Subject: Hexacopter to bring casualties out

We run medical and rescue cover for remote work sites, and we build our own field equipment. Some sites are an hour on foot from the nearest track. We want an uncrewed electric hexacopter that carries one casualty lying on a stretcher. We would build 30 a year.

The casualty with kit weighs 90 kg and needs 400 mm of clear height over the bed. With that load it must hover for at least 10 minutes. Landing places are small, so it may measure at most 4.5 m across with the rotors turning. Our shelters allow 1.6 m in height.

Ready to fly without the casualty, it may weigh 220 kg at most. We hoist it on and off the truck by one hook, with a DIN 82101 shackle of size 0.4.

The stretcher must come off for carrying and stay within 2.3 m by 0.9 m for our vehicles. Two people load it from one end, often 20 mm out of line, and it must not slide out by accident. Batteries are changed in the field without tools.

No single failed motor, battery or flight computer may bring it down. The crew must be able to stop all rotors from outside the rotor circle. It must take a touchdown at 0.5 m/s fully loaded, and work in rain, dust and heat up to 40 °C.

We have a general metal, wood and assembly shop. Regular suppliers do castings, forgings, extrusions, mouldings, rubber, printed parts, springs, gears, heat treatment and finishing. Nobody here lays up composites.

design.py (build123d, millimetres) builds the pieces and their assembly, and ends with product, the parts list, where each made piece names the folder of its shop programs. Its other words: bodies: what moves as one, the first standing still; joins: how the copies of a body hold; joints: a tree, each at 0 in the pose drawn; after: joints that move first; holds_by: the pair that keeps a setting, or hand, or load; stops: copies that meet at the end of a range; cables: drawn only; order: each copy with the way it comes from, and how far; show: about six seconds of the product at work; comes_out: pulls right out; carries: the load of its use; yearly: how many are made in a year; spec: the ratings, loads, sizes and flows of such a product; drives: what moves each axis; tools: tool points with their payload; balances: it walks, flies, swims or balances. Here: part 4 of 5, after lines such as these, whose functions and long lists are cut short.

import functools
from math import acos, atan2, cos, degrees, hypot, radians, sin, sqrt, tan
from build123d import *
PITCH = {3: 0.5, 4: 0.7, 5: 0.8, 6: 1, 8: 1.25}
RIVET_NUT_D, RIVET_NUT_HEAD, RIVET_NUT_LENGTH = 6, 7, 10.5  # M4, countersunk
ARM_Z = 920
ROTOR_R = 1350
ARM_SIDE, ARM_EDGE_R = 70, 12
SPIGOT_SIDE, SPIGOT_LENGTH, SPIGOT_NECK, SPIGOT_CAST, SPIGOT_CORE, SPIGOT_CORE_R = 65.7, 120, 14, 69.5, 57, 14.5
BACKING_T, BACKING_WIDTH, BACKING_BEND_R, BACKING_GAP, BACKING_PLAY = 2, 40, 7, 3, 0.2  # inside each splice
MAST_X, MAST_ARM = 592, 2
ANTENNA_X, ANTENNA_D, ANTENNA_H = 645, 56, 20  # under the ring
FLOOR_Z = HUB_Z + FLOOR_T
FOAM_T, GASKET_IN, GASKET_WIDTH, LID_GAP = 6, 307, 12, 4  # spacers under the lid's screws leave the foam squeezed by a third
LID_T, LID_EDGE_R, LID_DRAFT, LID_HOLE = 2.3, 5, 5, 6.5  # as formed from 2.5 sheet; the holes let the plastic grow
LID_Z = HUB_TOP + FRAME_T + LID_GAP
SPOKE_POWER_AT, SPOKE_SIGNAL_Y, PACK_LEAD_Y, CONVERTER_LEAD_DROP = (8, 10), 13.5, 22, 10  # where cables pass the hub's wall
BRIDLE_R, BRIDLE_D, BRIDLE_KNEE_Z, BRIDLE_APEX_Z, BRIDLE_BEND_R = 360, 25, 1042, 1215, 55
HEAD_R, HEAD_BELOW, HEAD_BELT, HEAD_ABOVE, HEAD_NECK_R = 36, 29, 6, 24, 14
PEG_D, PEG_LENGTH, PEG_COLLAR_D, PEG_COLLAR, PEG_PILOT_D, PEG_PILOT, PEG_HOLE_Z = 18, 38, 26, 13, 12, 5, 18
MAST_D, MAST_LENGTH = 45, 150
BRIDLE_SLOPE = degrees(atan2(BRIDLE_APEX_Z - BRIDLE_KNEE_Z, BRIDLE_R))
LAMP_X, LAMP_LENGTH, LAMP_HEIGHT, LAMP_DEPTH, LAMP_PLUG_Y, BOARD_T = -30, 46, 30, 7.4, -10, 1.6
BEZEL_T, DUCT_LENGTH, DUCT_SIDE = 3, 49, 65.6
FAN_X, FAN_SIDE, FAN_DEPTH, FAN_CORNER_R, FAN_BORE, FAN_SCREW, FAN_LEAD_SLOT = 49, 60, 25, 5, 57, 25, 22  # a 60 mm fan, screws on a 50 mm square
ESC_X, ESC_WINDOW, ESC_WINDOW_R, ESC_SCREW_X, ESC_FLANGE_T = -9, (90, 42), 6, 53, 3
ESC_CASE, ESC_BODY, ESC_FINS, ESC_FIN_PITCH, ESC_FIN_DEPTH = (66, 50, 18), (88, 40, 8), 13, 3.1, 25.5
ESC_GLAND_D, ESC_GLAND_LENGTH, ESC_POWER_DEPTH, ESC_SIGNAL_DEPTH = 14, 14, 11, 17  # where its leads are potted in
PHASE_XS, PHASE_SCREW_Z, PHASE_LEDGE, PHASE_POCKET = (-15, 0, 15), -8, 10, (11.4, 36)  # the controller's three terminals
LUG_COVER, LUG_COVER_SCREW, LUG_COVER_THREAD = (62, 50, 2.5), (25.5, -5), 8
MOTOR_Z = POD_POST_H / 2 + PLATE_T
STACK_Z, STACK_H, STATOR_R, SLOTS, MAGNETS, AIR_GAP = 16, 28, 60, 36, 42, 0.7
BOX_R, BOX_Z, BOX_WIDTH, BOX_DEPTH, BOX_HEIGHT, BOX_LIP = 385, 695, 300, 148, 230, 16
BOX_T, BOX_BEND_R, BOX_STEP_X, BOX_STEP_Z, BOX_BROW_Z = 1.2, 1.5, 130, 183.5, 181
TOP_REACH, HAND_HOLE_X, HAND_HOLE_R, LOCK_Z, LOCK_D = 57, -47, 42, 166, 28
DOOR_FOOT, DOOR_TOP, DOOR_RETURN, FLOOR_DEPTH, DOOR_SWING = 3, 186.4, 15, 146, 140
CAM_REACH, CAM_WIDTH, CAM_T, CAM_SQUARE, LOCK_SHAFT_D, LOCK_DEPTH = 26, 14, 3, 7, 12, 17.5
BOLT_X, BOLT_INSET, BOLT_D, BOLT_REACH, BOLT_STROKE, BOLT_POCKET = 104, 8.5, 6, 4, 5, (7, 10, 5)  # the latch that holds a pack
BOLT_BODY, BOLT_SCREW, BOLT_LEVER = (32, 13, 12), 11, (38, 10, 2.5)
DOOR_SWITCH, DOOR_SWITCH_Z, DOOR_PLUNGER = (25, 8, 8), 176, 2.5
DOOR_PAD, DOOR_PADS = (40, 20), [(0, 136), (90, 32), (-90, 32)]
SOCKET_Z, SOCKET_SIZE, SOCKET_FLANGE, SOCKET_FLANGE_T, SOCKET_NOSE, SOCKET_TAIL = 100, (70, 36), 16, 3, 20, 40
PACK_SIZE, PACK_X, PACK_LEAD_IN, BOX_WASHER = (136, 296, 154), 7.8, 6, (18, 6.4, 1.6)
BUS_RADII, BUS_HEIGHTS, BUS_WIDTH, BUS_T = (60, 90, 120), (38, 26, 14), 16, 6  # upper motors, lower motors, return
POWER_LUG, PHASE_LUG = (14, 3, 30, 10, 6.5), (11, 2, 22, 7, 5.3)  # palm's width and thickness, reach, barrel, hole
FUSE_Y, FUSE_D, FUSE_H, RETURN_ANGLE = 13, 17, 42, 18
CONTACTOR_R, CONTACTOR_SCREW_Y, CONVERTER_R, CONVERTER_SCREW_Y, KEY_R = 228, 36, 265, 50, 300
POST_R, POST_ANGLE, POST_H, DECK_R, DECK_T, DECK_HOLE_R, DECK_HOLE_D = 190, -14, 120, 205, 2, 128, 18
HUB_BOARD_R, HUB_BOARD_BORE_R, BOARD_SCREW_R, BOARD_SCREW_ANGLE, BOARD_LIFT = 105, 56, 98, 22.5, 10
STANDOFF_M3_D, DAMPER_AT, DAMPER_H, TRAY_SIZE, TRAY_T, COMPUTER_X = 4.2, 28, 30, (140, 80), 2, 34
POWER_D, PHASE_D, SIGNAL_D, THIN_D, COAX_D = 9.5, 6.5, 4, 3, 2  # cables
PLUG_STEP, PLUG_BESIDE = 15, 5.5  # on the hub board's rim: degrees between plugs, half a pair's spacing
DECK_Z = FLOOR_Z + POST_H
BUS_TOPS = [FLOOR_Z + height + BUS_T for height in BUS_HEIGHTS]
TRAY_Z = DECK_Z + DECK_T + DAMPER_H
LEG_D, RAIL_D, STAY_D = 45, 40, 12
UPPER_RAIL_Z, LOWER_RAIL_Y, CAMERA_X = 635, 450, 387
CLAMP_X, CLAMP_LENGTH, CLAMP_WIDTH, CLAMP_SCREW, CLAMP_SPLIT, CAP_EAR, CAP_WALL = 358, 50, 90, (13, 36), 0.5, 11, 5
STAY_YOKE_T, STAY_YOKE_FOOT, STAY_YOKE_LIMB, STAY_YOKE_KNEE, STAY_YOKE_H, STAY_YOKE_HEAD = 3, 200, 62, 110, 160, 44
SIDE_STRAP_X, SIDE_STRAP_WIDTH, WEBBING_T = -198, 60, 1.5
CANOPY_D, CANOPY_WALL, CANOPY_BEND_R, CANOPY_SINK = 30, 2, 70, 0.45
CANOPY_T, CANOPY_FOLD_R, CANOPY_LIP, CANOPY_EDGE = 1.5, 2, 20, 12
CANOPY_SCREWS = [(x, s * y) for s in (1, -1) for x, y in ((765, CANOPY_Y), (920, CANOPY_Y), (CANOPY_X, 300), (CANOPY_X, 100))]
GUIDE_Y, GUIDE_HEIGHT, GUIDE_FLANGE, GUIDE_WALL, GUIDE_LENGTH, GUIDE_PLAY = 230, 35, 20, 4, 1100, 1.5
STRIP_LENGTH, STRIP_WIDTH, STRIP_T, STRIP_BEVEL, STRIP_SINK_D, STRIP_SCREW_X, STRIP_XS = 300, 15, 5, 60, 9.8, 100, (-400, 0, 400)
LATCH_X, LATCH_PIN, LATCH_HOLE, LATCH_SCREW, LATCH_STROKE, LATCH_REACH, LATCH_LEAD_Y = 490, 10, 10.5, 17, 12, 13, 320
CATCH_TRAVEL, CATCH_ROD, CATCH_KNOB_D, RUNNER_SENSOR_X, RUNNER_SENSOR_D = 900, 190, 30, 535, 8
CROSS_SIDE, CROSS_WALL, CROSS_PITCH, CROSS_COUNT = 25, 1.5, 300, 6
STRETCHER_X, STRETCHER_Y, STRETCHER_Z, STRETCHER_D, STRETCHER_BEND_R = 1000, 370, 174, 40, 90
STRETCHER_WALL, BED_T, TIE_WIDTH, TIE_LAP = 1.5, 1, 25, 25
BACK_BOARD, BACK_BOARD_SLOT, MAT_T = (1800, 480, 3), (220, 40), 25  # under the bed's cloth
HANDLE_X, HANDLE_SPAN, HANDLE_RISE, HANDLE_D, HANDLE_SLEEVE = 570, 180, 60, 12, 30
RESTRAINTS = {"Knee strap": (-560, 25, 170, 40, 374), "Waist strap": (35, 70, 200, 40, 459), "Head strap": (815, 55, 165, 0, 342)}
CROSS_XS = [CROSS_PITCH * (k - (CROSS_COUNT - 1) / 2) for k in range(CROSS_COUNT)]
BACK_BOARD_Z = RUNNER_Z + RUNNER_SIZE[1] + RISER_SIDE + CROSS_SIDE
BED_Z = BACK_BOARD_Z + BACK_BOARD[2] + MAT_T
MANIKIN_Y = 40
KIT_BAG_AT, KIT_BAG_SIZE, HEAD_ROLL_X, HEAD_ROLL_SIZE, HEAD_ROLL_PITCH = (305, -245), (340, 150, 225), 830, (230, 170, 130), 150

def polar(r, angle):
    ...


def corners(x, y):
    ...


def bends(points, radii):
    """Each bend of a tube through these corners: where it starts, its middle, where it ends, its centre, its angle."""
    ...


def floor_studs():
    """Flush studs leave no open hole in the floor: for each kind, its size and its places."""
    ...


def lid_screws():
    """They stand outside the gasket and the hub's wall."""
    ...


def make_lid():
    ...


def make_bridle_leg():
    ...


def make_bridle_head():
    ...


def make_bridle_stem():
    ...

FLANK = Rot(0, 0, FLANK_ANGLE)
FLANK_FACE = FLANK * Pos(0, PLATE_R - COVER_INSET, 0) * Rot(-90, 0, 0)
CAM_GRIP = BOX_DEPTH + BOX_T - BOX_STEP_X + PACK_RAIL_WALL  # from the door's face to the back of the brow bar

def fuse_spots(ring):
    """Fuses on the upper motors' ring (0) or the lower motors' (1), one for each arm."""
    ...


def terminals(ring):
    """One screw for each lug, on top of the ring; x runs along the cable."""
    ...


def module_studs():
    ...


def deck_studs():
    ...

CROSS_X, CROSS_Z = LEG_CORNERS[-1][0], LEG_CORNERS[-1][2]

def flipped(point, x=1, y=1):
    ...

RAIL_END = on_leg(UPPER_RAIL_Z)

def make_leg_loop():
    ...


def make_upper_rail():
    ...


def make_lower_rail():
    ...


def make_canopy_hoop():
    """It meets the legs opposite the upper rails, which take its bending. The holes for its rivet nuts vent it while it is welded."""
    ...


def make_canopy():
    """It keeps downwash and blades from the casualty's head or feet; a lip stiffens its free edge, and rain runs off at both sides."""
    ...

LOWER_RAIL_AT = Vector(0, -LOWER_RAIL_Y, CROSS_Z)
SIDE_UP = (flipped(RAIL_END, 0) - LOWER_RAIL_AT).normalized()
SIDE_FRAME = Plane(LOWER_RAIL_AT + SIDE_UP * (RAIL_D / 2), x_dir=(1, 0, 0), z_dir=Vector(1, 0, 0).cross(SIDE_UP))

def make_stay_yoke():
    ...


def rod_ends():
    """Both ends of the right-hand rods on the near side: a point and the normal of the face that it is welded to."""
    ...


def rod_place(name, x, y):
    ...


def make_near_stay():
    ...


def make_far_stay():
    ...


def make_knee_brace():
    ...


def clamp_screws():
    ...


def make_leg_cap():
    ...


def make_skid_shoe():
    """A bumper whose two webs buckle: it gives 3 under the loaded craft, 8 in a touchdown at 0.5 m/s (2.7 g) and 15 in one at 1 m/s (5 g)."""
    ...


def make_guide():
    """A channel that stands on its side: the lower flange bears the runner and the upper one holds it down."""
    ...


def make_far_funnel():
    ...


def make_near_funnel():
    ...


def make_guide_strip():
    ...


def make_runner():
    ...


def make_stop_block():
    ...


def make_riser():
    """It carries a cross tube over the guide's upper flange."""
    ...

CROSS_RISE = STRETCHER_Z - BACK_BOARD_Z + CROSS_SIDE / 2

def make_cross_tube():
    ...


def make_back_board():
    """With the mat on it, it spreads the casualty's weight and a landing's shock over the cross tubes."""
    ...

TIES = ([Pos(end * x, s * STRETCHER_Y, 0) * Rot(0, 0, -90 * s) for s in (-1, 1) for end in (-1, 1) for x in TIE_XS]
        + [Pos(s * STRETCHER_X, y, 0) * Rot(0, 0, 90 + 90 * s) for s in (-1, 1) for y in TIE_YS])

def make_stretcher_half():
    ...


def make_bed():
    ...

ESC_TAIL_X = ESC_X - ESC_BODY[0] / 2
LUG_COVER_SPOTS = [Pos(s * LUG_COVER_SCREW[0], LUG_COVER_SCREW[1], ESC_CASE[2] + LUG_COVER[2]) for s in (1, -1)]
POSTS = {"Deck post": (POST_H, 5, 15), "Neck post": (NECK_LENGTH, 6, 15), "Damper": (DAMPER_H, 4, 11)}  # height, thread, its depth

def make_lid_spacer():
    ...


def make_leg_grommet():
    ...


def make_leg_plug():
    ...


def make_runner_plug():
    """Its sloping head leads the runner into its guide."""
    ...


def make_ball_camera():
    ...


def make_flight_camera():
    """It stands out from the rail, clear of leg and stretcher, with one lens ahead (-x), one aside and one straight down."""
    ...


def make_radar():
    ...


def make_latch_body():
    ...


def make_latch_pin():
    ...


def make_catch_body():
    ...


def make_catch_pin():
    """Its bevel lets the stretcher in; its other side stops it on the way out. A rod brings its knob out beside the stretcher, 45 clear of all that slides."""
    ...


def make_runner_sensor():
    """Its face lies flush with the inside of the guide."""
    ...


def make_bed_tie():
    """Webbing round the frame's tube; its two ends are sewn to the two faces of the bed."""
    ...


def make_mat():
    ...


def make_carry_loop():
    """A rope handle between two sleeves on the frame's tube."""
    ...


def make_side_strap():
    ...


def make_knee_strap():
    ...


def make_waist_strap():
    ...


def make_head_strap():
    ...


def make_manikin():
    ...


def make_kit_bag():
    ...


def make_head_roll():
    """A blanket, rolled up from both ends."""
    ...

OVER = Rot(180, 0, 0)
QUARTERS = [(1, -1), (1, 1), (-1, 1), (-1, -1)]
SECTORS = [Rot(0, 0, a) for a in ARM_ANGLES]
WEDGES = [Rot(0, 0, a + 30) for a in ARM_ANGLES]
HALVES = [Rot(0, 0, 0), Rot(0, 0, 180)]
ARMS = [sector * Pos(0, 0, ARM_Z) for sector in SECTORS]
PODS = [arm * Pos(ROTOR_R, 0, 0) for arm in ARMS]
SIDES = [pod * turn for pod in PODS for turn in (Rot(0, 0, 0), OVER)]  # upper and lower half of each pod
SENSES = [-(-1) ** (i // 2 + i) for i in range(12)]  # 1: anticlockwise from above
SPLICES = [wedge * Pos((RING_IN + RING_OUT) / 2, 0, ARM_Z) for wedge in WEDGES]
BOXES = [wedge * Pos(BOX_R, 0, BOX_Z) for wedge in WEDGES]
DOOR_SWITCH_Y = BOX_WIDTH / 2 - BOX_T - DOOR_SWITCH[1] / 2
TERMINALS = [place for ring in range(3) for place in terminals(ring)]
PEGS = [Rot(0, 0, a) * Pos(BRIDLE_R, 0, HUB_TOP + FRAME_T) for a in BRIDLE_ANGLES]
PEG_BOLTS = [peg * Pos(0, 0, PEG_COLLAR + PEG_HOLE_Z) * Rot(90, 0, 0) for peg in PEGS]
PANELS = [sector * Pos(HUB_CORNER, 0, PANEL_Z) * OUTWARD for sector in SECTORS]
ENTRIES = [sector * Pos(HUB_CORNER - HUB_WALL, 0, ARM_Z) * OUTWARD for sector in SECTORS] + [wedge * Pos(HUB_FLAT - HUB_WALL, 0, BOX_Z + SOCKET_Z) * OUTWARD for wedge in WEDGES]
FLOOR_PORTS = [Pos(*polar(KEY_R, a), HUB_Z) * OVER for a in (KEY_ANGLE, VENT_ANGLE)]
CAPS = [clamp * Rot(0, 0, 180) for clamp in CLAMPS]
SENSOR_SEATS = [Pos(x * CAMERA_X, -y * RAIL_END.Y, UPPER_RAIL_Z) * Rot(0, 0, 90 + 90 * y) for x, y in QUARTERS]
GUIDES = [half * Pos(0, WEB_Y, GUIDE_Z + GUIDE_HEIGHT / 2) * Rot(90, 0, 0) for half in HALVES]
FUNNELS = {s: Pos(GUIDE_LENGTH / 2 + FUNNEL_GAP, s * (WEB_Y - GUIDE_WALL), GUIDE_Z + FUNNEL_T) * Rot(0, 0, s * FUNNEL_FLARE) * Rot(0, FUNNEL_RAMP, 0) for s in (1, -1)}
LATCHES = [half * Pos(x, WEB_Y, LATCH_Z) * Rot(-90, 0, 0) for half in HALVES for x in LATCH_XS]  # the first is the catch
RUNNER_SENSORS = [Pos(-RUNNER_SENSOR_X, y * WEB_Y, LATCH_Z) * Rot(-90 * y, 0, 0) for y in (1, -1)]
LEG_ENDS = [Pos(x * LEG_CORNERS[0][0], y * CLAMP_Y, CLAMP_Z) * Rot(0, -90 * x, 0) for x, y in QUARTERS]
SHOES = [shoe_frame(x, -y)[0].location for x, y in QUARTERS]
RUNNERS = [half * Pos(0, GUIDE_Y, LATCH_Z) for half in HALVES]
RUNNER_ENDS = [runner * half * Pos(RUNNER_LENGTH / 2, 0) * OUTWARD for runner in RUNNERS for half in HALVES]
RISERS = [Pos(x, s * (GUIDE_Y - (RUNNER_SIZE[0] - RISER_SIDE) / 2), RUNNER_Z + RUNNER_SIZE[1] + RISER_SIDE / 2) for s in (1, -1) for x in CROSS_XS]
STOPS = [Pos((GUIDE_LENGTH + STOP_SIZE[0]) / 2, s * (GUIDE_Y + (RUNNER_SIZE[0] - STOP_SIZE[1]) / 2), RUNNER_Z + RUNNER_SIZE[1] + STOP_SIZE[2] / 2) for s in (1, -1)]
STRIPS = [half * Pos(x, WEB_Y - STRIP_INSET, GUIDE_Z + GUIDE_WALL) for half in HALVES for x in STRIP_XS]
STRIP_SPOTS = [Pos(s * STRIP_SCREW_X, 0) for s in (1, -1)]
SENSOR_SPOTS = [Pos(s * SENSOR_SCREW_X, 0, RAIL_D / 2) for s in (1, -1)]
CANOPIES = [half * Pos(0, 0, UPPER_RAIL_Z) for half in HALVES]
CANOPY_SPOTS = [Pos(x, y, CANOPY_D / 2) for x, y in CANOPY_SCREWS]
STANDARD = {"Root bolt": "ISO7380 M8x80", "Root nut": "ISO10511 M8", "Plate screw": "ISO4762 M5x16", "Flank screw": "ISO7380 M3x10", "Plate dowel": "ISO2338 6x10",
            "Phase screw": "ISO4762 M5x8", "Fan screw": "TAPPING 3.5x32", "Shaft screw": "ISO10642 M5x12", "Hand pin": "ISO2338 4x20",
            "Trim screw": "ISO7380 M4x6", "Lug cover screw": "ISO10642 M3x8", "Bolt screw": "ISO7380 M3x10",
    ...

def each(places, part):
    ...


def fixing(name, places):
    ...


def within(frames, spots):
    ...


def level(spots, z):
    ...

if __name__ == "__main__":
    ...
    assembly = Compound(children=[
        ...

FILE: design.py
        Pos(0, 0, LID_Z) * make_lid(),  # Lid-1
        *each(level(lid_screws(), LID_Z - LID_GAP), make_lid_spacer()),  # Lid spacer
        *fixing("Lid washer", level(lid_screws(), LID_Z + LID_T)),  # Lid washer
        *fixing("Lid screw", level(lid_screws(), LID_Z + LID_T + 1)),  # Lid screw
        *each(within(PEGS, [Pos(0, 0, PEG_COLLAR)]), make_bridle_leg()),  # Bridle leg
        Pos(0, 0, BRIDLE_APEX_Z) * make_bridle_head(),  # Bridle head-1
        Pos(0, 0, BRIDLE_APEX_Z + HEAD_ABOVE) * make_bridle_stem(),  # Bridle stem-1
        *fixing("Bridle bolt", within(PEG_BOLTS, [Pos(0, 0, BRIDLE_D / 2)])),  # Bridle bolt
        *fixing("Bridle nut", within(PEG_BOLTS, [OVER * Pos(0, 0, BRIDLE_D / 2)])),  # Bridle nut
        *each(HALVES, make_leg_loop()),  # Leg loop
        *each(within(HALVES, [Pos(0, RAIL_END.Y, UPPER_RAIL_Z)]), make_upper_rail()),  # Upper rail
        *each(within(HALVES, [Pos(LOWER_RAIL_AT) * OVER]), make_lower_rail()),  # Lower rail
        *each(CANOPIES, make_canopy_hoop()),  # Canopy hoop
        *each(within(CANOPIES, [Pos(0, 0, CANOPY_D / 2)]), make_canopy()),  # Canopy
        *fixing("Canopy screw", within(CANOPIES, [spot * Pos(0, 0, CANOPY_T) for spot in CANOPY_SPOTS])),  # Canopy screw
        *each(within(HALVES, [SIDE_FRAME.location * Pos(0, 0, -STAY_YOKE_T / 2)]), make_stay_yoke()),  # Stay yoke
        *each([rod_place("Near stay", x, 1) for x in (1, -1)], make_near_stay()),  # Near stay
        *each([rod_place("Far stay", x, -1) for x in (1, -1)], make_far_stay()),  # Far stay
        *each([rod_place("Knee brace", x, -y) for x, y in QUARTERS], make_knee_brace()),  # Knee brace
        *each(SHOES, make_skid_shoe()),  # Skid shoe
        *each(LEG_ENDS, make_leg_plug()),  # Leg plug
        *each([Pos(x * CROSS_X, y * LATCH_LEAD_Y, CROSS_Z + LEG_D / 2) for x, y in QUARTERS], make_leg_grommet()),  # Leg grommet
        *each(CAPS, make_leg_cap()),  # Leg cap
        *fixing("Clamp screw", within(CAPS, [Pos(x, CLAMP_SPLIT + CAP_EAR, z) * Rot(-90, 0, 0) for x, _, z in clamp_screws()])),  # Clamp screw
        *each([SENSOR_SEATS[0], SENSOR_SEATS[3] * HALVES[1]], make_ball_camera()),  # Ball camera
        SENSOR_SEATS[1] * make_flight_camera(),  # Flight camera-1
        SENSOR_SEATS[2] * make_radar(),  # Radar-1
        *fixing("Sensor screw", within(SENSOR_SEATS, [spot * Pos(0, 0, 3) for spot in SENSOR_SPOTS])),  # Sensor screw
        Plane(LOWER_RAIL_AT + Vector(SIDE_STRAP_X, 0), x_dir=(1, 0, 0), z_dir=SIDE_UP).location * make_side_strap(),  # Side strap-1
        *each(GUIDES, make_guide()),  # Guide
        FUNNELS[1] * make_far_funnel(),  # Far funnel-1
        FUNNELS[-1] * make_near_funnel(),  # Near funnel-1
        *each(STRIPS, make_guide_strip()),  # Guide strip
        *fixing("Strip screw", within(STRIPS, [spot * Pos(0, 0, STRIP_T - 0.42) for spot in STRIP_SPOTS])),  # Strip screw
        *fixing("Strip nut", within(STRIPS, [spot * Pos(0, 0, -GUIDE_WALL) * OVER for spot in STRIP_SPOTS])),  # Strip nut
        LATCHES[0] * make_catch_body(),  # Catch body-1
        LATCHES[0] * make_catch_pin(),  # Catch pin-1
        *each(LATCHES[1:], make_latch_body()),  # Latch body
        *each(LATCHES[1:], make_latch_pin()),  # Latch pin
        *fixing("Latch screw", within(LATCHES, [Pos(s * LATCH_SCREW, 0, 4) for s in (1, -1)])),  # Latch screw
        *each(RUNNER_SENSORS, make_runner_sensor()),  # Runner sensor
        *each(within(HALVES, [Pos(0, 0, STRETCHER_Z)]), make_stretcher_half()),  # Stretcher half
        *each([Pos(x, 0, STRETCHER_Z - CROSS_RISE) * Rot(0, 0, 90) for x in CROSS_XS], make_cross_tube()),  # Cross tube
        *each(RUNNERS, make_runner()),  # Runner
        *each(RISERS, make_riser()),  # Riser
        *each(STOPS, make_stop_block()),  # Stop block
        *each(RUNNER_ENDS, make_runner_plug()),  # Runner plug
        Pos(0, 0, BACK_BOARD_Z) * make_back_board(),  # Back board-1
        Pos(0, 0, BED_Z - MAT_T) * make_mat(),  # Mat-1
        Pos(0, 0, BED_Z) * make_bed(),  # Bed-1
        *each(within([Pos(0, 0, STRETCHER_Z)], TIES), make_bed_tie()),  # Bed tie
        *each(level(corners(HANDLE_X, STRETCHER_Y), STRETCHER_Z), make_carry_loop()),  # Carry loop
        Pos(0, MANIKIN_Y, BED_Z + BED_T) * make_manikin(),  # Manikin-1
        Pos(*KIT_BAG_AT, BED_Z + BED_T) * make_kit_bag(),  # Kit bag-1
        Pos(HEAD_ROLL_X, 0, BED_Z + BED_T) * make_head_roll(),  # Head roll-1
        Pos(RESTRAINTS["Knee strap"][0], 0) * make_knee_strap(),  # Knee strap-1
        Pos(RESTRAINTS["Waist strap"][0], 0) * make_waist_strap(),  # Waist strap-1
        Pos(RESTRAINTS["Head strap"][0], 0) * make_head_strap(),  # Head strap-1
    ])


# ---------------------------------------------------------------- the product

DARK, RED, GREY, BLACK = "#474c53 paint", "#d6463a paint", "#7d8081 paint", "#2a2c2f plastic"
T6, SHEET, AIRCRAFT = "aluminium 6061-T6", "aluminium 5052-H32", "aluminium 7075-T6"
# The bus carrier's PA12 is a flame-retardant grade, the foam a soft closed-cell EPDM, and the shoes' rubber a cast polyurethane of 95 Shore A
MADE = {
    "Ring segment": ("aluminium A356", DARK), "Splice backing": (SHEET, "aluminium"), "Hub floor": (SHEET, GREY), "Hub wall": (SHEET, GREY), "Top frame": (T6, GREY), "Leg saddle": (T6, DARK),
    "Mast": (T6, DARK), "Ground plate": (T6, DARK), "Dome": ("PA12", "#4d525a plastic"), "Root sleeve": (T6, "aluminium"), "Arm": (T6, DARK),
    "Nose duct": ("PA12", "#b5302c plastic"), "Air hood": ("PA6-GF30", "#3f444a plastic"), "Pod cover": ("PA6-GF30", "#33373b plastic"),
    "Lamp housing": ("PA12", "#b5302c plastic"), "Lamp lens": ("acrylic", "#e6e0da plastic"), "Lamp board": ("FR4", "white plastic"),
    "Pod post": (T6, DARK), "Motor plate": (T6, "#b5302c anodised"), "Motor base": (T6, "#33373b anodised"), "Bearing spacer": (T6, "aluminium"),
    "Inner spacer": (T6, "aluminium"), "Motor shaft": ("alloy steel 42CrMo4", "zinc steel"), "Motor bell": (T6, "#3a3e42 anodised"),
    "Clamp plate": (AIRCRAFT, "#3a3e42 anodised"), "Rotor CCW": ("beech", "#75889b paint"), "Rotor CW": ("beech", "#75889b paint"),
    "Brow bar": (T6, GREY), "Door pad": ("foam", "black rubber"), "Stop block": (T6, DARK),
    "Battery box": (SHEET, GREY), "Box floor": (SHEET, RED), "Box top": (SHEET, RED), "Box door": (SHEET, RED), "Pack rail": (T6, GREY),
    "Box neck": ("PA6-GF30", "#6c6f70 plastic"), "Bus carrier": ("PA12", "white plastic"), "Upper bus": ("copper", "tin"), "Lower bus": ("copper", "tin"),
    "Return bus": ("copper", "tin"), "Avionics deck": (SHEET, "#2a2c2f anodised"), "Avionics tray": (SHEET, "#2a2c2f anodised"),
    "Hub board": ("FR4", "green plastic"), "Bridle peg": (T6, GREY), "Lid gasket": ("foam", "black rubber"),
    "Lid": ("ASA", "#dc4c40 plastic"), "Bridle leg": (T6, DARK), "Bridle head": (T6, DARK), "Bridle stem": (T6, DARK), "Leg loop": (T6, DARK),
    "Upper rail": (T6, DARK), "Lower rail": (T6, DARK), "Canopy hoop": (T6, DARK), "Canopy": (SHEET, DARK), "Stay yoke": (T6, "#2c2f31 paint"), "Near stay": (T6, DARK), "Far stay": (T6, DARK),
    "Knee brace": (T6, DARK), "Skid shoe": ("rubber", "#2a2c2f rubber"), "Leg cap": (T6, "#3a3e42 anodised"), "Guide": (T6, DARK),
    "Guide strip": ("acetal (POM)", "white plastic"), "Stretcher half": (T6, DARK), "Cross tube": (T6, DARK), "Runner": (T6, DARK), "Bed": ("fabric", "#4a5238 fabric"),
    "Far funnel": (SHEET, DARK), "Near funnel": (SHEET, DARK), "Riser": (T6, DARK), "Back board": ("plywood", "#3c4232 paint"), "Rotor bush": (T6, "aluminium"),
    "Spoke gusset": (SHEET, GREY),
}
LATCH = "flanged spring latch with rest position, stainless pin 10 mm, stroke 12 mm, with switch 24 V"  # a quarter turn holds it open
CATCH = "flanged self-closing spring latch, bevelled stainless pin 10 mm that doesn't turn, stroke 12 mm, with aluminium extension rod, ball knob and switch 24 V"
HINGE = "aluminium piano hinge 280 x 40 x 1 with a stop at 140 degrees"
LOCK = "quarter-turn cam lock for a 22 x 20 cut-out, wing knob, detent at both ends, aluminium"
BOLT = "self-closing spring latch 32 x 13 x 12 with lever, bevelled stainless bolt 6 mm that doesn't turn, stroke 5 mm, aluminium body"
# what it is sold as, grams, finish
BOUGHT = {
    "Stator": ("wound outrunner stator 120 x 28, 36 slots, 50 rpm/V, 88.8 V, 5 kW, 10 kW peak, varnished", 1250, "copper"),
    "Magnet ring": ("outrunner rotor ring 134 x 30, 42 magnets on a steel yoke", 520, "steel"),
    "End washer": ("countersunk shaft end washer 25 x 3.5 for M5, steel", 12, "zinc steel"),
    "Spring stack": ("four conical spring washers DIN 6796 M5, stacked in series", 2.7, "zinc steel"),
    "Trim weight": ("balancing washer 16 x 4.3 x 2.5, stainless steel", 3.7, "steel"),
    "Speed controller": ("sensorless field-oriented speed controller 88.8 V, 120 A, 200 A peak, with its DC link capacitors, isolated CAN and PWM, "
                         "24 V outputs for lamp and fan, three insulated terminal pockets, potted with its 25 mm2 supply leads and signal lead", 370, "#2a2c2f anodised"),
    "Lug cover": ("gasketed insulating cover for a speed controller's phase terminals, with three lead seals", 10, "orange plastic"),
    "Fan": ("fan 60 x 25, 24 V 6 W, IP68, with guard, speed signal and two supply leads", 75, BLACK),
    "Phase lug": ("crimp tube lug 10 mm2, M5, tinned copper", 4, "tin"),
    "Power lug": ("crimp tube lug 25 mm2, M6, tinned copper", 11, "tin"),
    "Battery pack": ("lithium battery pack 24S 88.8 V 27 Ah in a hard case with a bar handle and a latch pocket, with protection, thermistors, 300 A fuse, precharge, "
                     "fused 3 A auxiliary output and two-pole blind-mate plug", 11400, BLACK),
    "Bolt body": (BOLT, 12, "aluminium"),
    "Pack bolt": (BOLT, 8, "steel"),
    "Door switch": ("sealed plunger switch 25 x 8 x 8, 24 V 0.1 A, closes 1 mm before the end of its travel, with lead", 3, BLACK),
    "Pack socket": ("keyed floating blind-mate battery socket 2 x 300 A with auxiliary and signal pins, sealed when mated", 110, "orange plastic"),
    "Box washer": ("wide washer ISO 7093 M6", 2.8, "zinc steel"),
    "Hinge fixed": (HINGE, 22, "aluminium"),
    "Hinge moving": (HINGE, 19, "aluminium"),
    "Lock body": (LOCK, 17, "aluminium"),
    "Lock nut": ("lock nut M22 x 1.5, 27 across flats, aluminium", 2.7, "aluminium"),
    "Lock knob": (LOCK, 13, "aluminium"),
    "Lock cam": (LOCK, 3, "aluminium"),
    "Contactor": ("sealed DC contactor 150 A, 300 A for two minutes, 150 V, coil 24 V 2 W", 280, BLACK),
    "Converter": ("isolated DC converter 88.8 V to 24 V 120 W, with three fused inputs behind diodes and an isolated remote on/off", 190, "aluminium"),
    "Fuse": ("stud fuse 150 A 125 V DC, M6", 35, "white ceramic"),
    "Deck post": ("hex spacer M5 x 120, both ends female, aluminium", 15, "aluminium"),
    "Neck post": ("round spacer 10 x 60, M6, both ends female, aluminium", 11, "aluminium"),
    "Lid spacer": ("spacer ring 10 x 5.3 x 4, aluminium", 0.6, "aluminium"),
    "Rivet nut": ("blind rivet nut M4 x 10.5, countersunk, steel", 1.2, "zinc steel"),
    "Damper": ("silicone gel mount 12 x 30, M4, both ends female, 0.8 N/mm", 6, "black rubber"),
    "Flight computer": ("flight computer with inertial units, compass, barometer, three CAN ports and video inputs, 24 V 5 W", 70, "orange plastic"),
    "Radio": ("fan-cooled data radio with antenna socket, 24 V 8 W", 110, BLACK),
    "Stop receiver": ("receiver of a hand-held wireless emergency stop, two contacts 24 V 2 A that latch open on its coded command, with antenna socket, 24 V 1 W", 70, "yellow plastic"),
    "Antenna": ("self-adhesive puck antenna 56 x 20, two ports, 900 MHz and 2.4 GHz, IP67", 45, "#474c53 plastic"),
    "Backup battery": ("lithium backup battery 22.2 V 1.5 Ah for a 24 V rail, with protection, thermistor and its own charger", 240, "blue plastic"),
    "Satellite receiver": ("satellite receiver with antenna and compass, 24 V 1 W", 85, "white plastic"),
    "Stop button": ("emergency stop button 22 mm, two positively opening poles, 24 V 3 A, IP65", 50, "red plastic"),
    "Key switch": ("key switch 22 mm, off - on - armed, five poles, 24 V 3 A, IP65", 50, "chrome"),
    "Vent": ("membrane vent M22 x 1.5", 8, BLACK),
    "Gland": ("cable gland M22 x 1.5 with two-lead insert", 12, BLACK),
    "Mast grommet": ("push-in rubber grommet for a 14 mm hole, 3.5 mm wall", 1, "black rubber"),
    "Leg grommet": ("push-in rubber grommet for a 10 mm hole, 2.5 mm wall", 0.5, "black rubber"),
    "Spoke entry": ("split rubber cable grommet 37 x 37 for eight cables, with blanking pins", 12, "black rubber"),
    "Pack entry": ("split rubber cable grommet 70 x 36 for four cables, with blanking pins", 26, "black rubber"),
    "Leg plug": ("ribbed tube plug 45 x 2.5 with cable hole", 9, BLACK),
    "Runner plug": ("ribbed tube plug 30 x 20 x 2 with sloping head", 5, BLACK),
    "Panel nut": ("lock nut for 22 mm panel devices, nylon", 2, BLACK),
    "Ball camera": ("ball camera 50 mm on a tube saddle, 24 V 2 W", 90, "#33373b plastic"),
    "Flight camera": ("day and night camera head with three wide-angle lenses, ahead, aside and down, on a tube saddle with outrigger, 24 V 4 W", 160, "#33373b plastic"),
    "Radar": ("radar altimeter on a tube saddle, 24 V 2 W", 120, "#33373b plastic"),
    "Latch body": (LATCH, 45, "blackened steel"),
    "Latch pin": (LATCH, 40, "blackened steel"),
    "Catch body": (CATCH, 45, "blackened steel"),
    "Catch pin": (CATCH, 90, "blackened steel"),
    "Runner sensor": ("inductive proximity switch M8 x 1, flush, 4 mm on aluminium, 24 V, IP67, with lock nut", 12, "steel"),
    "Mat": ("closed-cell foam stretcher mat 25 mm, 30 kg/m3", 860, "#4a5238 fabric"),
    "Carry loop": ("rope carry handle with two webbing sleeves", 30, "#474c53 fabric"),
    "Bed tie": ("polyester webbing 25 mm, cut to length", 5, "#3c4232 fabric"),
    "Side strap": ("webbing strap 60 mm with rotary buckle", 130, "#24262a fabric"),
    "Knee strap": ("webbing restraint 25 mm with quick-release buckle", 70, "#3b3224 fabric"),
    "Waist strap": ("webbing restraint 70 mm with quick-release buckle", 190, "#24262a fabric"),
    "Head strap": ("webbing restraint 55 mm with quick-release buckle", 140, "#33363a fabric"),
    "Manikin": ("rescue manikin in a casualty bag", 82000, "#7a7355 fabric"),
    "Kit bag": ("casualty's kit bag", 7000, "#857a58 fabric"),
    "Head roll": ("blanket roll", 1000, "#a09772 fabric"),
}


def thread(male, d, start, end, pitch=None, at=(0, 0)):
    return {"male": male, "d": d, "pitch": pitch or PITCH[d], "from": [*at, start], "to": [*at, end]}


MORE = {
    "Mat": {"material": "foam"}, "Manikin": {"prop": True}, "Kit bag": {"prop": True}, "Head roll": {"prop": True},
    "Fuse": {"threads": [thread(True, 6, 0, -8)]},
    "Rivet nut": {"threads": [thread(False, 4, -4, -RIVET_NUT_LENGTH)]},
    **{name: {"threads": [thread(False, 22, 0, 4, 1.5)]} for name in ("Panel nut", "Lock nut")},
    "Speed controller": {"threads": [thread(False, 5, PHASE_LEDGE, 1, at=(x, -PHASE_SCREW_Z)) for x in PHASE_XS]
                         + [thread(False, 3, ESC_CASE[2], ESC_CASE[2] - LUG_COVER_THREAD, at=tuple(spot.position)[:2]) for spot in LUG_COVER_SPOTS]},
    "Lock knob": {"threads": [thread(False, 5, 0.2 - CAM_GRIP - CAM_T, 6 - CAM_GRIP)]},
    "Bolt body": {"threads": [{"male": False, "d": 3, "pitch": PITCH[3], "from": [s * BOLT_SCREW, -BOLT_BODY[1] / 2, BOLT_BODY[2] / 2],
                               "to": [s * BOLT_SCREW, BOLT_BODY[1] / 2, BOLT_BODY[2] / 2]} for s in (1, -1)]},
    "Runner sensor": {"threads": [thread(True, RUNNER_SENSOR_D, 0, -GUIDE_WALL, 1)]},
    **{name: {"material": SHEET} for name in ("Hinge fixed", "Hinge moving")},
    **{name: {"threads": [thread(False, size, 0, depth), thread(False, size, height, height - depth)]} for name, (height, size, depth) in POSTS.items()},
    **{name: {"threads": [thread(True, 22, 0, -9, 1.5)]} for name in ("Stop button", "Key switch", "Vent", "Gland", "Lock body")},
    **{name: {"material": "rubber EPDM"} for name in ("Mast grommet", "Leg grommet", "Spoke entry", "Pack entry")},
    **{name: {"material": "LDPE"} for name in ("Leg plug", "Runner plug")},
    **{name: {"material": "fabric"} for name in ("Bed tie", "Carry loop", "Side strap", *RESTRAINTS)},
}
PIECES = {name: {"folder": name.lower().replace(" ", "_"), "material": material, "finish": finish} for name, (material, finish) in MADE.items()}
PIECES |= {name: {"bought": what, "grams": grams, "finish": finish} for name, (what, grams, finish) in BOUGHT.items()}
PIECES |= {name: {"bought": what, "finish": "zinc steel"} for name, what in STANDARD.items()}
PIECES |= {"Bearing inner": {"bought": "BEARING 6004"}, "Bearing outer": {"bought": "BEARING 6004"}}
for name, more in MORE.items():
    PIECES[name] |= more


def copy(name, index=0):
    return f"{name}-{index + 1}"


def copies(name, count, batch=0):
    return [copy(name, batch * count + k) for k in range(count)]


def point(place, *at):
    return [round(v, 3) for v in (place * Pos(*at)).position]


def way(place, *along):
    return [round(v, 5) for v in ((place * Pos(*along)).position - place.position).normalized()]


def put(names, direction=None, travel=None):
    step = {"put": [names] if isinstance(names, str) else names}
    return step | {"from": list(direction), "travel": travel} if direction else step


def rotor_of(i):
    return copy("Rotor CCW" if SENSES[i] > 0 else "Rotor CW", SENSES[:i].count(SENSES[i]))


def arm_nuts(i):
    """The rivet nuts of one controller, and those of its air hood."""
    return copies("Rivet nut", 2, i), copies("Rivet nut", 2, 12 + i)


UP, DOWN = (0, 0, 1), (0, 0, -1)
ROTOR_NAMES = [f"{level_name} rotor {k + 1}" for k in range(6) for level_name in ("upper", "lower")]
LATCH_NAMES = ["catch"] + [f"latch {k + 1}" for k in range(3)]
LATCH_PARTS = [["Catch body-1", "Catch pin-1"]] + [[copy("Latch body", k), copy("Latch pin", k)] for k in range(3)]
DOOR_PARTS = [[copy(name, k) for name in ("Box door", "Hinge moving", "Lock body", "Lock nut")] + copies("Door pad", 3, k) for k in range(6)]
LOCK_PARTS = [[copy(name, k) for name in ("Lock knob", "Lock cam", "Cam screw")] for k in range(6)]
LOOP_OF = [0, 0, 1, 1]  # the leg loop of each quarter
SIDE_OF = [0, 1, 1, 0]  # near or far side
LEG_ARMS = [5, 1, 2, 4]  # the ring segment over each quarter's leg
FLOOR_STUDS = [stud for name, (_, spots) in floor_studs().items() for stud in copies(name, len(spots))]
RAIL_NUTS = copies("Rivet nut", 8, 6)
CANOPY_NUTS = [copies("Rivet nut", 8, 7 + n) for n in range(2)]
STRETCHER_COPIES = (copies("Stretcher half", 2) + copies("Cross tube", CROSS_COUNT) + copies("Riser", len(RISERS)) + copies("Runner", 2) + copies("Stop block", 2)
                    + copies("Runner plug", 4) + copies("Bed tie", len(TIES)) + copies("Carry loop", 4)
                    + [copy(name) for name in ("Back board", "Mat", "Bed", "Manikin", "Kit bag", "Head roll", *RESTRAINTS)])


def all_joins():
    joins = []
    join = lambda how, first, others: joins.extend([first, other, how] for other in ([others] if isinstance(others, str) else others))
    # The airframe, the arms, the landing gear, the bridle and the stretcher are TIG weldments. Each ring segment is heat treated to T6 with its saddle welded on;
    # the airframe's jig then holds the six spigots and the four saddles, and its splices are dye tested. The landing gear, the bridle and the stretcher
    # are heat treated in their jigs after welding
    join("press", "Hub floor-1", FLOOR_STUDS)
    join("weld", "Hub floor-1", copies("Hub wall", 2))
    join("weld", "Hub wall-1", ["Hub wall-2"] + [copy(name, k) for name in ("Ring segment", "Spoke gusset") for k in (5, 0, 1)])
    join("weld", "Hub wall-2", [copy(name, k) for name in ("Ring segment", "Spoke gusset") for k in (2, 3, 4)])
    join("weld", "Top frame-1", copies("Hub wall", 2) + copies("Ring segment", 6) + copies("Bridle peg", 4))
    join("glue", "Top frame-1", ["Lid gasket-1"] + copies("Lid spacer", 12))
    join("weld", "Mast-1", [copy("Ring segment", MAST_ARM), "Ground plate-1"])
    join("weld", "Bridle head-1", copies("Bridle leg", 4) + ["Bridle stem-1"])
    for k in range(6):
        join("weld", copy("Ring segment", k), copy("Ring segment", (k + 1) % 6))
        for backing in copies("Splice backing", 2, k):
            join("weld", backing, [copy("Ring segment", k), copy("Ring segment", (k + 1) % 6)])
        join("weld", copy("Arm", k), copies("Pod post", 4, k))
        join("glue", copy("Ring segment", k), [copy("Arm", k)] + copies("Root sleeve", 2, k))
        join("weld", copy("Battery box", k), [copy("Box floor", k), copy("Box top", k)] + copies("Pack rail", 2, k))  # spot welds
        join("weld", copy("Brow bar", k), [copy("Box top", k), copy("Battery box", k)])  # spot welds along it, a TIG tack at each end
        join("glue", copy("Box door", k), copies("Door pad", 3, k))
        join("glue", copy("Battery box", k), copy("Door switch", k))
        join("weld", copy("Hinge fixed", k), copy("Box floor", k))  # spot welds
        join("weld", copy("Hinge moving", k), copy("Box door", k))
        join("rests", copy("Battery pack", k), copy("Box floor", k))
    for q, arm in enumerate(LEG_ARMS):
        join("weld", copy("Leg saddle", q), copy("Ring segment", arm))
        join("clamp", copy("Leg loop", LOOP_OF[q]), [copy("Leg saddle", q), copy("Leg cap", q)])
        join("weld", copy("Knee brace", q), [copy("Leg loop", LOOP_OF[q]), copy("Upper rail", SIDE_OF[q])])
        join("glue", copy("Skid shoe", q), copy("Leg loop", LOOP_OF[q]))
        join("press", copy("Leg plug", q), copy("Leg loop", LOOP_OF[q]))
        join("linked", copy("Carry loop", q), copy("Stretcher half", q in (1, 2)))
        join("crimp", copy("Upper rail", SIDE_OF[q]), RAIL_NUTS[2 * q:2 * q + 2])
    for n in range(2):
        join("weld", copy("Leg loop", n), copies("Upper rail", 2) + copies("Lower rail", 2) + copies("Guide", 2) + [copy("Far stay", n)])
        join("weld", copy("Stay yoke", n), [copy("Lower rail", n)] + copies(("Near stay", "Far stay")[n], 2))
        join("weld", copy("Near stay", n), "Upper rail-1")
        join("weld", copy("Guide", n), copy(("Far funnel", "Near funnel")[n]))
        join("weld", copy("Canopy hoop", n), copy("Leg loop", n))
        join("crimp", copy("Canopy hoop", n), CANOPY_NUTS[n])
        join("glue", copy("Antenna", n), copy("Ring segment", 3 * n))
        join("weld", copy("Runner", n), copies("Riser", CROSS_COUNT, n) + [copy("Stop block", n)])
        join("press", copy("Runner", n), copies("Runner plug", 2, n))
        join("weld", copy("Stretcher half", n), copies("Cross tube", CROSS_COUNT // 2, 1 - n))
    for k in range(CROSS_COUNT):
        join("weld", copy("Cross tube", k), [copy("Riser", k), copy("Riser", CROSS_COUNT + k)])
    join("glue", "Back board-1", copies("Cross tube", CROSS_COUNT) + ["Mat-1"])
    join("weld", "Stretcher half-1", "Stretcher half-2")
    join("tie", "Side strap-1", ["Upper rail-1", "Lower rail-1"])
    for k, tie in enumerate(TIES):
        join("tie", copy("Bed tie", k), copy("Stretcher half", tie.position.X < 0))
        join("sew", copy("Bed tie", k), "Bed-1")
    for name, (x, *_) in RESTRAINTS.items():
        join("tie", copy(name), copy("Stretcher half", x < 0))
    for name in ("Manikin", "Kit bag", "Head roll"):
        join("rests", copy(name), "Bed-1")
    for i in range(12):
        join("glue", copy("Motor base", i), copy("Stator", i))
        join("press", copy("Motor base", i), copies("Bearing outer", 2, i))
        join("press", copy("Motor shaft", i), copies("Bearing inner", 2, i) + [copy("Motor bell", i)])
        join("glue", copy("Motor bell", i), copy("Magnet ring", i))
        join("press", copy("Motor bell", i), copy("Hand pin", i))
        join("glue", rotor_of(i), copy("Rotor bush", i))
        join("press", copy("Motor plate", i), copy("Plate dowel", i))
        join("glue", copy("Lamp housing", i), [copy("Lamp lens", i), copy("Lamp board", i)])
        join("crimp", copy("Arm", i // 2), sum(arm_nuts(i), []))
    join("press", "Avionics deck-1", copies("Board standoff", 6) + copies("Deck stud", len(deck_studs())))
    join("glue", "Avionics tray-1", copies("Flight computer", 2))  # foam tape
    join("glue", "Ground plate-1", copies("Satellite receiver", 2))
    return joins


def airframe_steps():
    steps = [put("Hub floor-1"), put(FLOOR_STUDS, DOWN, 20), put("Hub wall-1", UP, 30), put("Hub wall-2", (-1, 0, 0), 60)]
    steps += [put(copy("Spoke gusset", k), way(sector, -1, 0, 0), 30) for k, sector in enumerate(SECTORS)]
    for first, out in ((5, 1), (2, -1)):  # the ring closes from two halves
        build = []
        for k in (first, (first + 1) % 6, (first + 2) % 6):
            segment = copy("Ring segment", k)
            if k in LEG_ARMS:
                steps.append({"group": f"segment {k + 1}", "steps": [put(segment), put(copy("Leg saddle", LEG_ARMS.index(k)), DOWN, 50)]})
                segment = f"@segment {k + 1}"
            build += [put(segment, way(SPLICES[k - 1], 0, 1, 0), BACKING_WIDTH) if build else put(segment),
                      put(copies("Splice backing", 2, k), way(SPLICES[k], 0, 1, 0), BACKING_WIDTH)]
        steps += [{"group": f"half ring {first}", "steps": build}, put(f"@half ring {first}", (out, 0, 0), 100)]
    steps += [put("Top frame-1", UP, 40), put(copies("Bridle peg", 4), UP, 20), put("Mast-1", UP, 40), put("Ground plate-1", UP, 20)]
    steps += [put(copies("Root sleeve", 12), UP, 80)]
    for k, arm in enumerate(ARMS):
        posts = [put(copies("Pod post", 2, i), way(SIDES[i], 0, 1, 0), 20) for i in (2 * k, 2 * k + 1)]
        steps += [{"group": f"arm {k + 1}", "steps": [put(copy("Arm", k)), *posts]}, put(f"@arm {k + 1}", way(arm, 1, 0, 0), SPIGOT_LENGTH + 10)]
    steps += [put(copies("Root bolt", 12), UP, 90), put(copies("Root nut", 12), DOWN, 20)]
    panel_parts = [copy("Stop button", 0), *copies("Gland", 2), copy("Stop button", 1), *copies("Gland", 2, 1), "Key switch-1", "Vent-1"]
    for k, (name, place) in enumerate(zip(panel_parts, PANELS + FLOOR_PORTS)):
        steps += [put(name, way(place, 0, 0, 1), 50), put(copy("Panel nut", k), way(place, 0, 0, -1), 45)]
    return steps


def box_steps(k):
    """At the bench the door is swung open for its pads and its lock."""
    out, name = way(BOXES[k], 1, 0, 0), f"box {k + 1}"
    back = [-v for v in out]
    knob, cam, screw = LOCK_PARTS[k]
    inside = lambda part, y, z, first=25: {"put": [part], "path": [point(WEDGES[k], *move) for move in ((-first, 0, 0), (0, -y, SOCKET_Z - z), (first - BOX_DEPTH - 25, 0, 0))]}
    build = [put(copy("Box top", k)), put(copy("Brow bar", k), DOWN, 60), put(copy("Battery box", k), DOWN, 80), put(copies("Pack rail", 2, k), DOWN, 180),
             put(copy("Box floor", k), DOWN, 30), put(copies("Neck post", 4, k), back, 20), put(copies("Box washer", 4, k), out, 160), put(copies("Box screw", 4, k), out, 160),
             {"put": [copy("Bolt body", k), copy("Pack bolt", k)], "path": [[0, 0, 7.5], [70 * v for v in out]]}, put(copies("Bolt screw", 2, k), way(BOXES[k], 0, -1, 0), 15),
             put(copy("Door switch", k), out, 40), put(copy("Box door", k), out, 60), put([copy("Hinge fixed", k), copy("Hinge moving", k)], DOWN, 30),
             inside(copy("Lock nut", k), 0, LOCK_Z, 5), put([copy("Lock body", k), knob], out, 35), inside(cam, 0, LOCK_Z + (CAM_REACH - CAM_WIDTH / 2) / 2), inside(screw, 0, LOCK_Z),
             *[inside(pad, *at) for pad, at in zip(copies("Door pad", 3, k), DOOR_PADS)], put(copy("Pack socket", k), back, 25), put(copy("Box neck", k), back, 70)]
    return [{"group": name, "steps": build}, put("@" + name, DOWN, 240), {"put": copies("Neck screw", 4, k), "path": [[60 * v for v in back], [0, 0, 250]]},
            put(copy("Pack entry", k), back, 15), put(copy("Spoke entry", k), way(ENTRIES[k], 0, 0, -1), 15)]


def gear_steps():
    build = [put("Leg loop-1"), put(copies("Upper rail", 2) + copies("Lower rail", 2), (-1, 0, 0), 40), put("Leg loop-2", (-1, 0, 0), 60)]
    build += [put(copy("Stay yoke", n), (0, 2 * n - 1, 0), 60) for n in range(2)]
    for name, mirrors in (("Near stay", [(1, 1), (-1, 1)]), ("Far stay", [(1, -1), (-1, -1)]), ("Knee brace", [(x, -y) for x, y in QUARTERS])):
        (_, first), (_, last) = rod_ends()[name]
        moves = [(first + last).normalized() * 14, SIDE_FRAME.z_dir * 60]  # off its copes, then outward
        build += [{"put": [copy(name, n)], "path": [[round(v, 3) for v in flipped(move, x, y)] for move in moves]} for n, (x, y) in enumerate(mirrors)]
    build += [put(copy("Canopy hoop", n), (1 - 2 * n, 0, 0), 60) for n in range(2)]
    build += [put(copies("Guide", 2), UP, 40), put(["Far funnel-1", "Near funnel-1"], (1, 0, 0), 30)]
    build += [put(copy("Leg plug", q), way(end, 0, 0, 1), 25) for q, end in enumerate(LEG_ENDS)]
    build += [put(copy("Skid shoe", q), way(shoe, 0, -1, 0), 30) for q, shoe in enumerate(SHOES)]
    build += [put(copies("Leg grommet", 4) + RAIL_NUTS + CANOPY_NUTS[0] + CANOPY_NUTS[1], UP, 15)]
    build += [put(copies("Canopy", 2), UP, 20), put(copies("Canopy screw", 2 * len(CANOPY_SCREWS)), UP, 15)]
    for n, half in enumerate(HALVES):
        inward = way(half, 0, -1, 0)
        build += [put(copies("Guide strip", 3, n), inward, 30), {"put": copies("Strip screw", 6, n), "path": [[0, 0, 18], [30 * v for v in inward]]},
                  put(copies("Strip nut", 6, n), DOWN, 15), put(copy("Runner sensor", n), way(RUNNER_SENSORS[n], 0, 0, 1), 15)]
    for q, latch in enumerate(LATCHES):
        build += [put(LATCH_PARTS[q], way(latch, 0, 0, 1), 30), put(copies("Latch screw", 2, q), way(latch, 0, 0, 1), 20)]
    build += [put(copies("Ball camera", 2) + ["Flight camera-1", "Radar-1"], UP, 20), put(copies("Sensor screw", 8), UP, 15), {"put": ["Side strap-1"], "in_place": "tied"}]
    clamps = [{"put": names, "path": [[0, 0, -55], [0, 250 * y, 0]]} for q, (_, y) in enumerate(QUARTERS) for names in ([copy("Leg cap", q)], copies("Clamp screw", 4, q))]
    return [{"group": "landing gear", "steps": build}, put("@landing gear", DOWN, 200), *clamps]


def side_steps(i):
    """One controller, its motor on the plate, and the phase leads between them."""
    out, up, down = way(SIDES[i], 0, 1, 0), way(SIDES[i], 0, 0, 1), way(SIDES[i], 0, 0, -1)
    one, bearing = lambda name: copy(name, i), lambda n: [copy("Bearing outer", 2 * i + n), copy("Bearing inner", 2 * i + n)]
    group = lambda name, *steps: {"group": f"{name} {i + 1}", "steps": list(steps)}
    beside, above = arm_nuts(i)
    return [put(beside, out, 15), put(above, up, 15),
            put(one("Speed controller"), out, 45), put(copies("Controller screw", 2, i), out, 15), put(one("Air hood"), up, 20), put(copies("Cover screw", 2, i), up, 50),
            group("bell", put(one("Motor bell")), put(one("Magnet ring"), down, 50), put(one("Motor shaft"), down, 65), put(one("Hand pin"), up, 15)),
            group("motor", put(one("Motor base")), put(bearing(1), down, 50), put([one("Bearing spacer"), one("Inner spacer")], down, 40), put(bearing(0), down, 20),
                  put(one("Stator"), up, 40), put(f"@bell {i + 1}", up, 60), put(one("End washer"), down, 10), put(one("Shaft screw"), down, 20),
                  put(one("Motor plate"), down, 15), put(copies("Base screw", 4, i), down, 25), put(one("Plate dowel"), down, 15)),
            put(f"@motor {i + 1}", up, 30), put(copies("Plate screw", 4, i), up, 70), put(copies("Phase lug", 3, i), out, 20), put(copies("Phase screw", 3, i), out, 20),
            put(one("Lug cover"), out, 20), put(copies("Lug cover screw", 2, i), out, 15)]


def cover_steps(i):
    out, flank = way(SIDES[i], 0, 1, 0), way(SIDES[i] * FLANK, 0, 1, 0)
    lamp = [put(copy("Lamp housing", i)), put(copy("Lamp lens", i), flank, 10), put(copy("Lamp board", i), [-v for v in flank], 30)]
    return [put(copy("Pod cover", i), out, 45), {"group": f"lamp {i + 1}", "steps": lamp}, put(f"@lamp {i + 1}", flank, 45), put(copies("Flank screw", 2, i), out, 15)]

def pod_steps():
    steps = []
    for k, pod in enumerate(PODS):
        out = way(pod, 1, 0, 0)
        steps += [put(copy("Nose duct", k), out, DUCT_LENGTH + 10), put(copy("Fan", k), out, DUCT_LENGTH), put(copies("Fan screw", 4, k), out, DUCT_LENGTH + 10)]
        steps += side_steps(2 * k) + side_steps(2 * k + 1) + cover_steps(2 * k) + cover_steps(2 * k + 1)
    return steps


def hub_steps():
    above = lambda *names: put([n for name in names for n in ([name] if isinstance(name, str) else copies(*name))], UP, 230)
    return [above("Bus carrier-1", ("Contactor", 6), ("Converter", 2)), above(("Carrier nut", 3), ("Contactor nut", 12), ("Converter nut", 4)),
            above("Upper bus-1", "Lower bus-1", "Return bus-1"), above(("Bus screw", 9), ("Power lug", len(TERMINALS))), above(("Terminal screw", len(TERMINALS))),
            above(("Fuse", 12)), above(("Deck post", 6)),
            {"group": "avionics", "steps": [put("Avionics deck-1"), put(copies("Board standoff", 6) + copies("Deck stud", len(deck_studs())), DOWN, 15),
                                            put("Hub board-1", UP, 20), put(copies("Board screw", 6), UP, 15),
                                            put(copies("Damper", 4), UP, 20), put("Avionics tray-1", UP, 20), put(copies("Tray screw", 4), UP, 15),
                                            put(copies("Flight computer", 2) + copies("Radio", 2) + ["Backup battery-1", "Stop receiver-1"], UP, 40),
                                            put(copies("Module nut", len(module_studs())), UP, 50)]},
            put("@avionics", UP, 120), put(copies("Deck screw", 6), UP, 120),
            put("Mast grommet-1", UP, MAST_LENGTH + 20), put(copies("Satellite receiver", 2), UP, 30), put("Dome-1", UP, 40), put(copies("Dome screw", 3), DOWN, 20),
            put(copies("Mast grommet", 3)[1:] + copies("Antenna", 2), DOWN, 15),
            put(["Lid gasket-1"] + copies("Lid spacer", 12), UP, 60), put("Lid-1", UP, 70), put(copies("Lid washer", 12), UP, 10), put(copies("Lid screw", 12), UP, 25),
            {"group": "bridle", "steps": [put("Bridle head-1"), put("Bridle stem-1", UP, 20)]
                + [put(copy("Bridle leg", n), way(peg * Rot(0, BRIDLE_SLOPE, 0), 1, 0, 0), 25) for n, peg in enumerate(PEGS)]},
            put("@bridle", UP, 50),
            *[put(copy(name, n), way(place, 0, 0, s), 45) for n, place in enumerate(PEG_BOLTS) for name, s in (("Bridle bolt", 1), ("Bridle nut", -1))]]


def last_steps():
    steps = []
    for i, side in enumerate(SIDES):
        up = way(side, 0, 0, 1)
        steps += [{"group": f"rotor {i + 1}", "steps": [put(rotor_of(i)), put(copy("Rotor bush", i), up, 30)]},
                  put(copy("Clamp plate", 2 * i), up, 25), put(f"@rotor {i + 1}", up, 30), put(copy("Clamp plate", 2 * i + 1), up, 15),
                  put(copies("Spring stack", 4, i), up, 10), put(copies("Hub screw", 4, i), up, 60), put(copies("Trim weight", 2, i), up, 10), put(copies("Trim screw", 2, i), up, 15)]
    for k, box in enumerate(BOXES):
        hanging = [round(v, 2) for v in (box * Pos(120, 0, -DOOR_TOP - 20)).position - box.position]  # the open door
        aside = {name: hanging for name in DOOR_PARTS[k] + LOCK_PARTS[k]} | {copy("Pack bolt", k): [0, 0, BOLT_STROKE]}
        steps += [put(copy("Battery pack", k), way(box, 1, 0, 0), 600) | {"aside": aside}]
    build = [put("Runner-1"), put(copies("Riser", CROSS_COUNT), UP, 15), put(copies("Cross tube", CROSS_COUNT), UP, 30), put(copies("Riser", CROSS_COUNT, 1), DOWN, 15),
             put("Runner-2", DOWN, 30), put("Stretcher half-1", (1, 0, 0), 1100), put("Stretcher half-2", (-1, 0, 0), 1100),
             put(copies("Stop block", 2), UP, 50), *[put(copy("Runner plug", n), way(end, 0, 0, 1), 20) for n, end in enumerate(RUNNER_ENDS)],
             put("Back board-1", UP, 30), put("Mat-1", UP, 30), put("Bed-1", UP, 30), {"put": copies("Bed tie", len(TIES)) + copies("Carry loop", 4), "in_place": "tied"},
             put("Manikin-1", UP, 50), put("Kit bag-1", UP, 300), put("Head roll-1", UP, 200), {"put": [copy(name) for name in RESTRAINTS], "in_place": "tied"}]
    pulled = {pin: [LATCH_STROKE * v for v in way(latch, 0, 0, 1)] for (_, pin), latch in zip(LATCH_PARTS, LATCHES)}
    return steps + [{"group": "stretcher", "steps": build}, put("@stretcher", (1, 0, 0), 1750) | {"aside": pulled}]


PLUS, MINUS, PHASE, SIGNAL = "red rubber", "black rubber", "orange rubber", "grey rubber"
PLUG_Z, STUD_Z, COMPUTER_Z = DECK_Z + BOARD_LIFT + BOARD_T + 3, BOX_Z + SOCKET_Z, TRAY_Z + TRAY_T + 11
LUG_ZS = [top + POWER_LUG[3] / 2 for top in BUS_TOPS]


def lead(d, finish, frame, route, radii=None):
    """A cable round these corners of a frame."""
    route = [(frame * Pos(*corner)).position for corner in route]
    ways = [(b - a).normalized() for a, b in zip(route, route[1:])]
    radii = radii or [max(4 * d, 1.5 * d / tan(radians(into.get_angle(out) / 2))) for into, out in zip(ways, ways[1:])]
    stations = [(route[0], ways[0])]
    for (start, middle, end, _, angle), into, out in zip(bends(route, radii), ways, ways[1:]):
        stations += [(start, into), *[(middle, (into + out).normalized())] * (angle > 45), (end, out)]
    return {"d": d, "finish": finish, "through": [["frame", [round(v, 2) for v in at], [round(v, 4) for v in along]] for at, along in stations + [(route[-1], ways[-1])]]}


def plug(angle, beside=0, reach=135):
    """The last straight of a lead, into a plug on the hub board's rim."""
    return [Vector(r, beside, PLUG_Z).rotate(Axis.Z, angle) for r in (reach, HUB_BOARD_R - 1)]


def arm_cables(k, ring):
    """From one speed controller to the hub, to its motor, its lamp and the fan. The two pairs of an arm lie opposite ways up, so their fields cancel."""
    s, side, sector = 1 - 2 * ring, SIDES[2 * k + ring], SECTORS[k]
    trunk = lambda *stations: [(x, s * y, ARM_Z + s * z) for x, y, z in stations]
    (y, z), tail = SPOKE_POWER_AT, ROTOR_R + ESC_TAIL_X
    power = lambda p: trunk(*[(x, ARM_SIDE / 2 - ESC_POWER_DEPTH, z * p) for x in (tail, 1220)], (1100, 17, z * p), (900, 17, z * p), (MAST_X - 20, y + 2, z * p), (440, y, z * p), (340, y, z * p), (270 - 10 * p * s, y + 4, z * p))
    (fuse_x, fuse_y), fuse_z = fuse_spots(ring)[0], BUS_TOPS[ring] + FUSE_H + 5
    lug_end = terminals(2)[ring].position.X + POWER_LUG[2]
    plus = power(1) + [(270 - 10 * s, s * (y + 14), fuse_z), (fuse_x + 5, fuse_y, fuse_z)]
    minus = power(-1) + [(270 + 10 * s, s * y, 775), (205, s * y, 775), (175, s * y, LUG_ZS[2]), (lug_end, s * y, LUG_ZS[2])]
    signal = trunk(*[(x, ARM_SIDE / 2 - ESC_SIGNAL_DEPTH, 0) for x in (tail, 1220)], (1100, 21, 0), (900, 21, 0), *[(x, SPOKE_SIGNAL_Y, 0) for x in (560, 335)], (290, 22, 0), (240, 22, 0))
    lamp = [(FLANK_FACE * Pos(LAMP_X, LAMP_PLUG_Y, -LAMP_DEPTH - BOARD_T - back)).position for back in (10, 0)]
    return [lead(POWER_D, PLUS, sector, plus, [60] * 6 + [38] * 2), lead(POWER_D, MINUS, sector, minus, [60] * 6 + [38] * 4),
            lead(SIGNAL_D, SIGNAL, sector, signal + plug(0, PLUG_BESIDE * s)),
            lead(THIN_D, SIGNAL, side, [(-ESC_CASE[0] / 2, lamp[0].Y, lamp[0].Z), *lamp]),
            lead(THIN_D, SIGNAL, side, [(x, ARM_SIDE / 2 - 6, 7) for x in (ESC_X + ESC_BODY[0] / 2, FAN_X)]),
            *[lead(PHASE_D, PHASE, side, [(x, ARM_SIDE / 2 + PHASE_LEDGE + PHASE_LUG[3] / 2, z) for z in (PHASE_SCREW_Z + PHASE_LUG[2], MOTOR_Z + STACK_Z - 5)]) for x in PHASE_XS]]


def pack_cables(k):
    wedge, socket, ring = WEDGES[k], BOX_R - SOCKET_TAIL, k % 2
    through_deck = lambda y: [(DECK_HOLE_R, y, 825), *plug(0, y, DECK_HOLE_R)]
    behind = (BOX_T + PACK_X) / 2
    door = [(x, y, DOOR_SWITCH_Z) for x, y in ((BOX_DEPTH - DOOR_PLUNGER - DOOR_SWITCH[0], DOOR_SWITCH_Y), (behind, DOOR_SWITCH_Y), (behind, PACK_LEAD_Y))]
    return [lead(THIN_D, SIGNAL, BOXES[k], door + [(behind, PACK_LEAD_Y, SOCKET_Z + SOCKET_SIZE[1] / 2)]),
            lead(POWER_D, PLUS, wedge, [(socket, 0, STUD_Z), (CONTACTOR_R + 21, 0, STUD_Z)]),
            lead(POWER_D, PLUS, wedge, [(CONTACTOR_R - 21, 0, STUD_Z), (188, 0, STUD_Z), (160, 0, LUG_ZS[ring]), (BUS_RADII[ring] + POWER_LUG[2], 0, LUG_ZS[ring])]),
            lead(POWER_D, MINUS, wedge, [(socket, -PACK_LEAD_Y, STUD_Z), (300, -PACK_LEAD_Y, STUD_Z), (250, -42, 785),
                                         *[(*polar(BUS_RADII[2] + POWER_LUG[2] + r, RETURN_ANGLE - 30), LUG_ZS[2]) for r in (35, 0)]]),
            lead(THIN_D, SIGNAL, wedge, [(socket, PACK_LEAD_Y, STUD_Z), (300, PACK_LEAD_Y, STUD_Z), (240, 30, 825), *through_deck(PLUG_BESIDE)]),
            lead(THIN_D, SIGNAL, wedge, [(CONTACTOR_R - 6, -18, FLOOR_Z + 58), (CONTACTOR_R - 6, -18, 825), *through_deck(-PLUG_BESIDE)])]


def antenna_route(y, end):
    """From an antenna up into the ring, along the spoke, and down onto a unit on the deck."""
    under = ARM_Z - ARM_SIDE / 2 - 12
    return [(ANTENNA_X - ANTENNA_D / 2, y, under), (MAST_X, y, under), (MAST_X, y, ARM_Z), (225, y, ARM_Z), (*end[:2], ARM_Z), end]
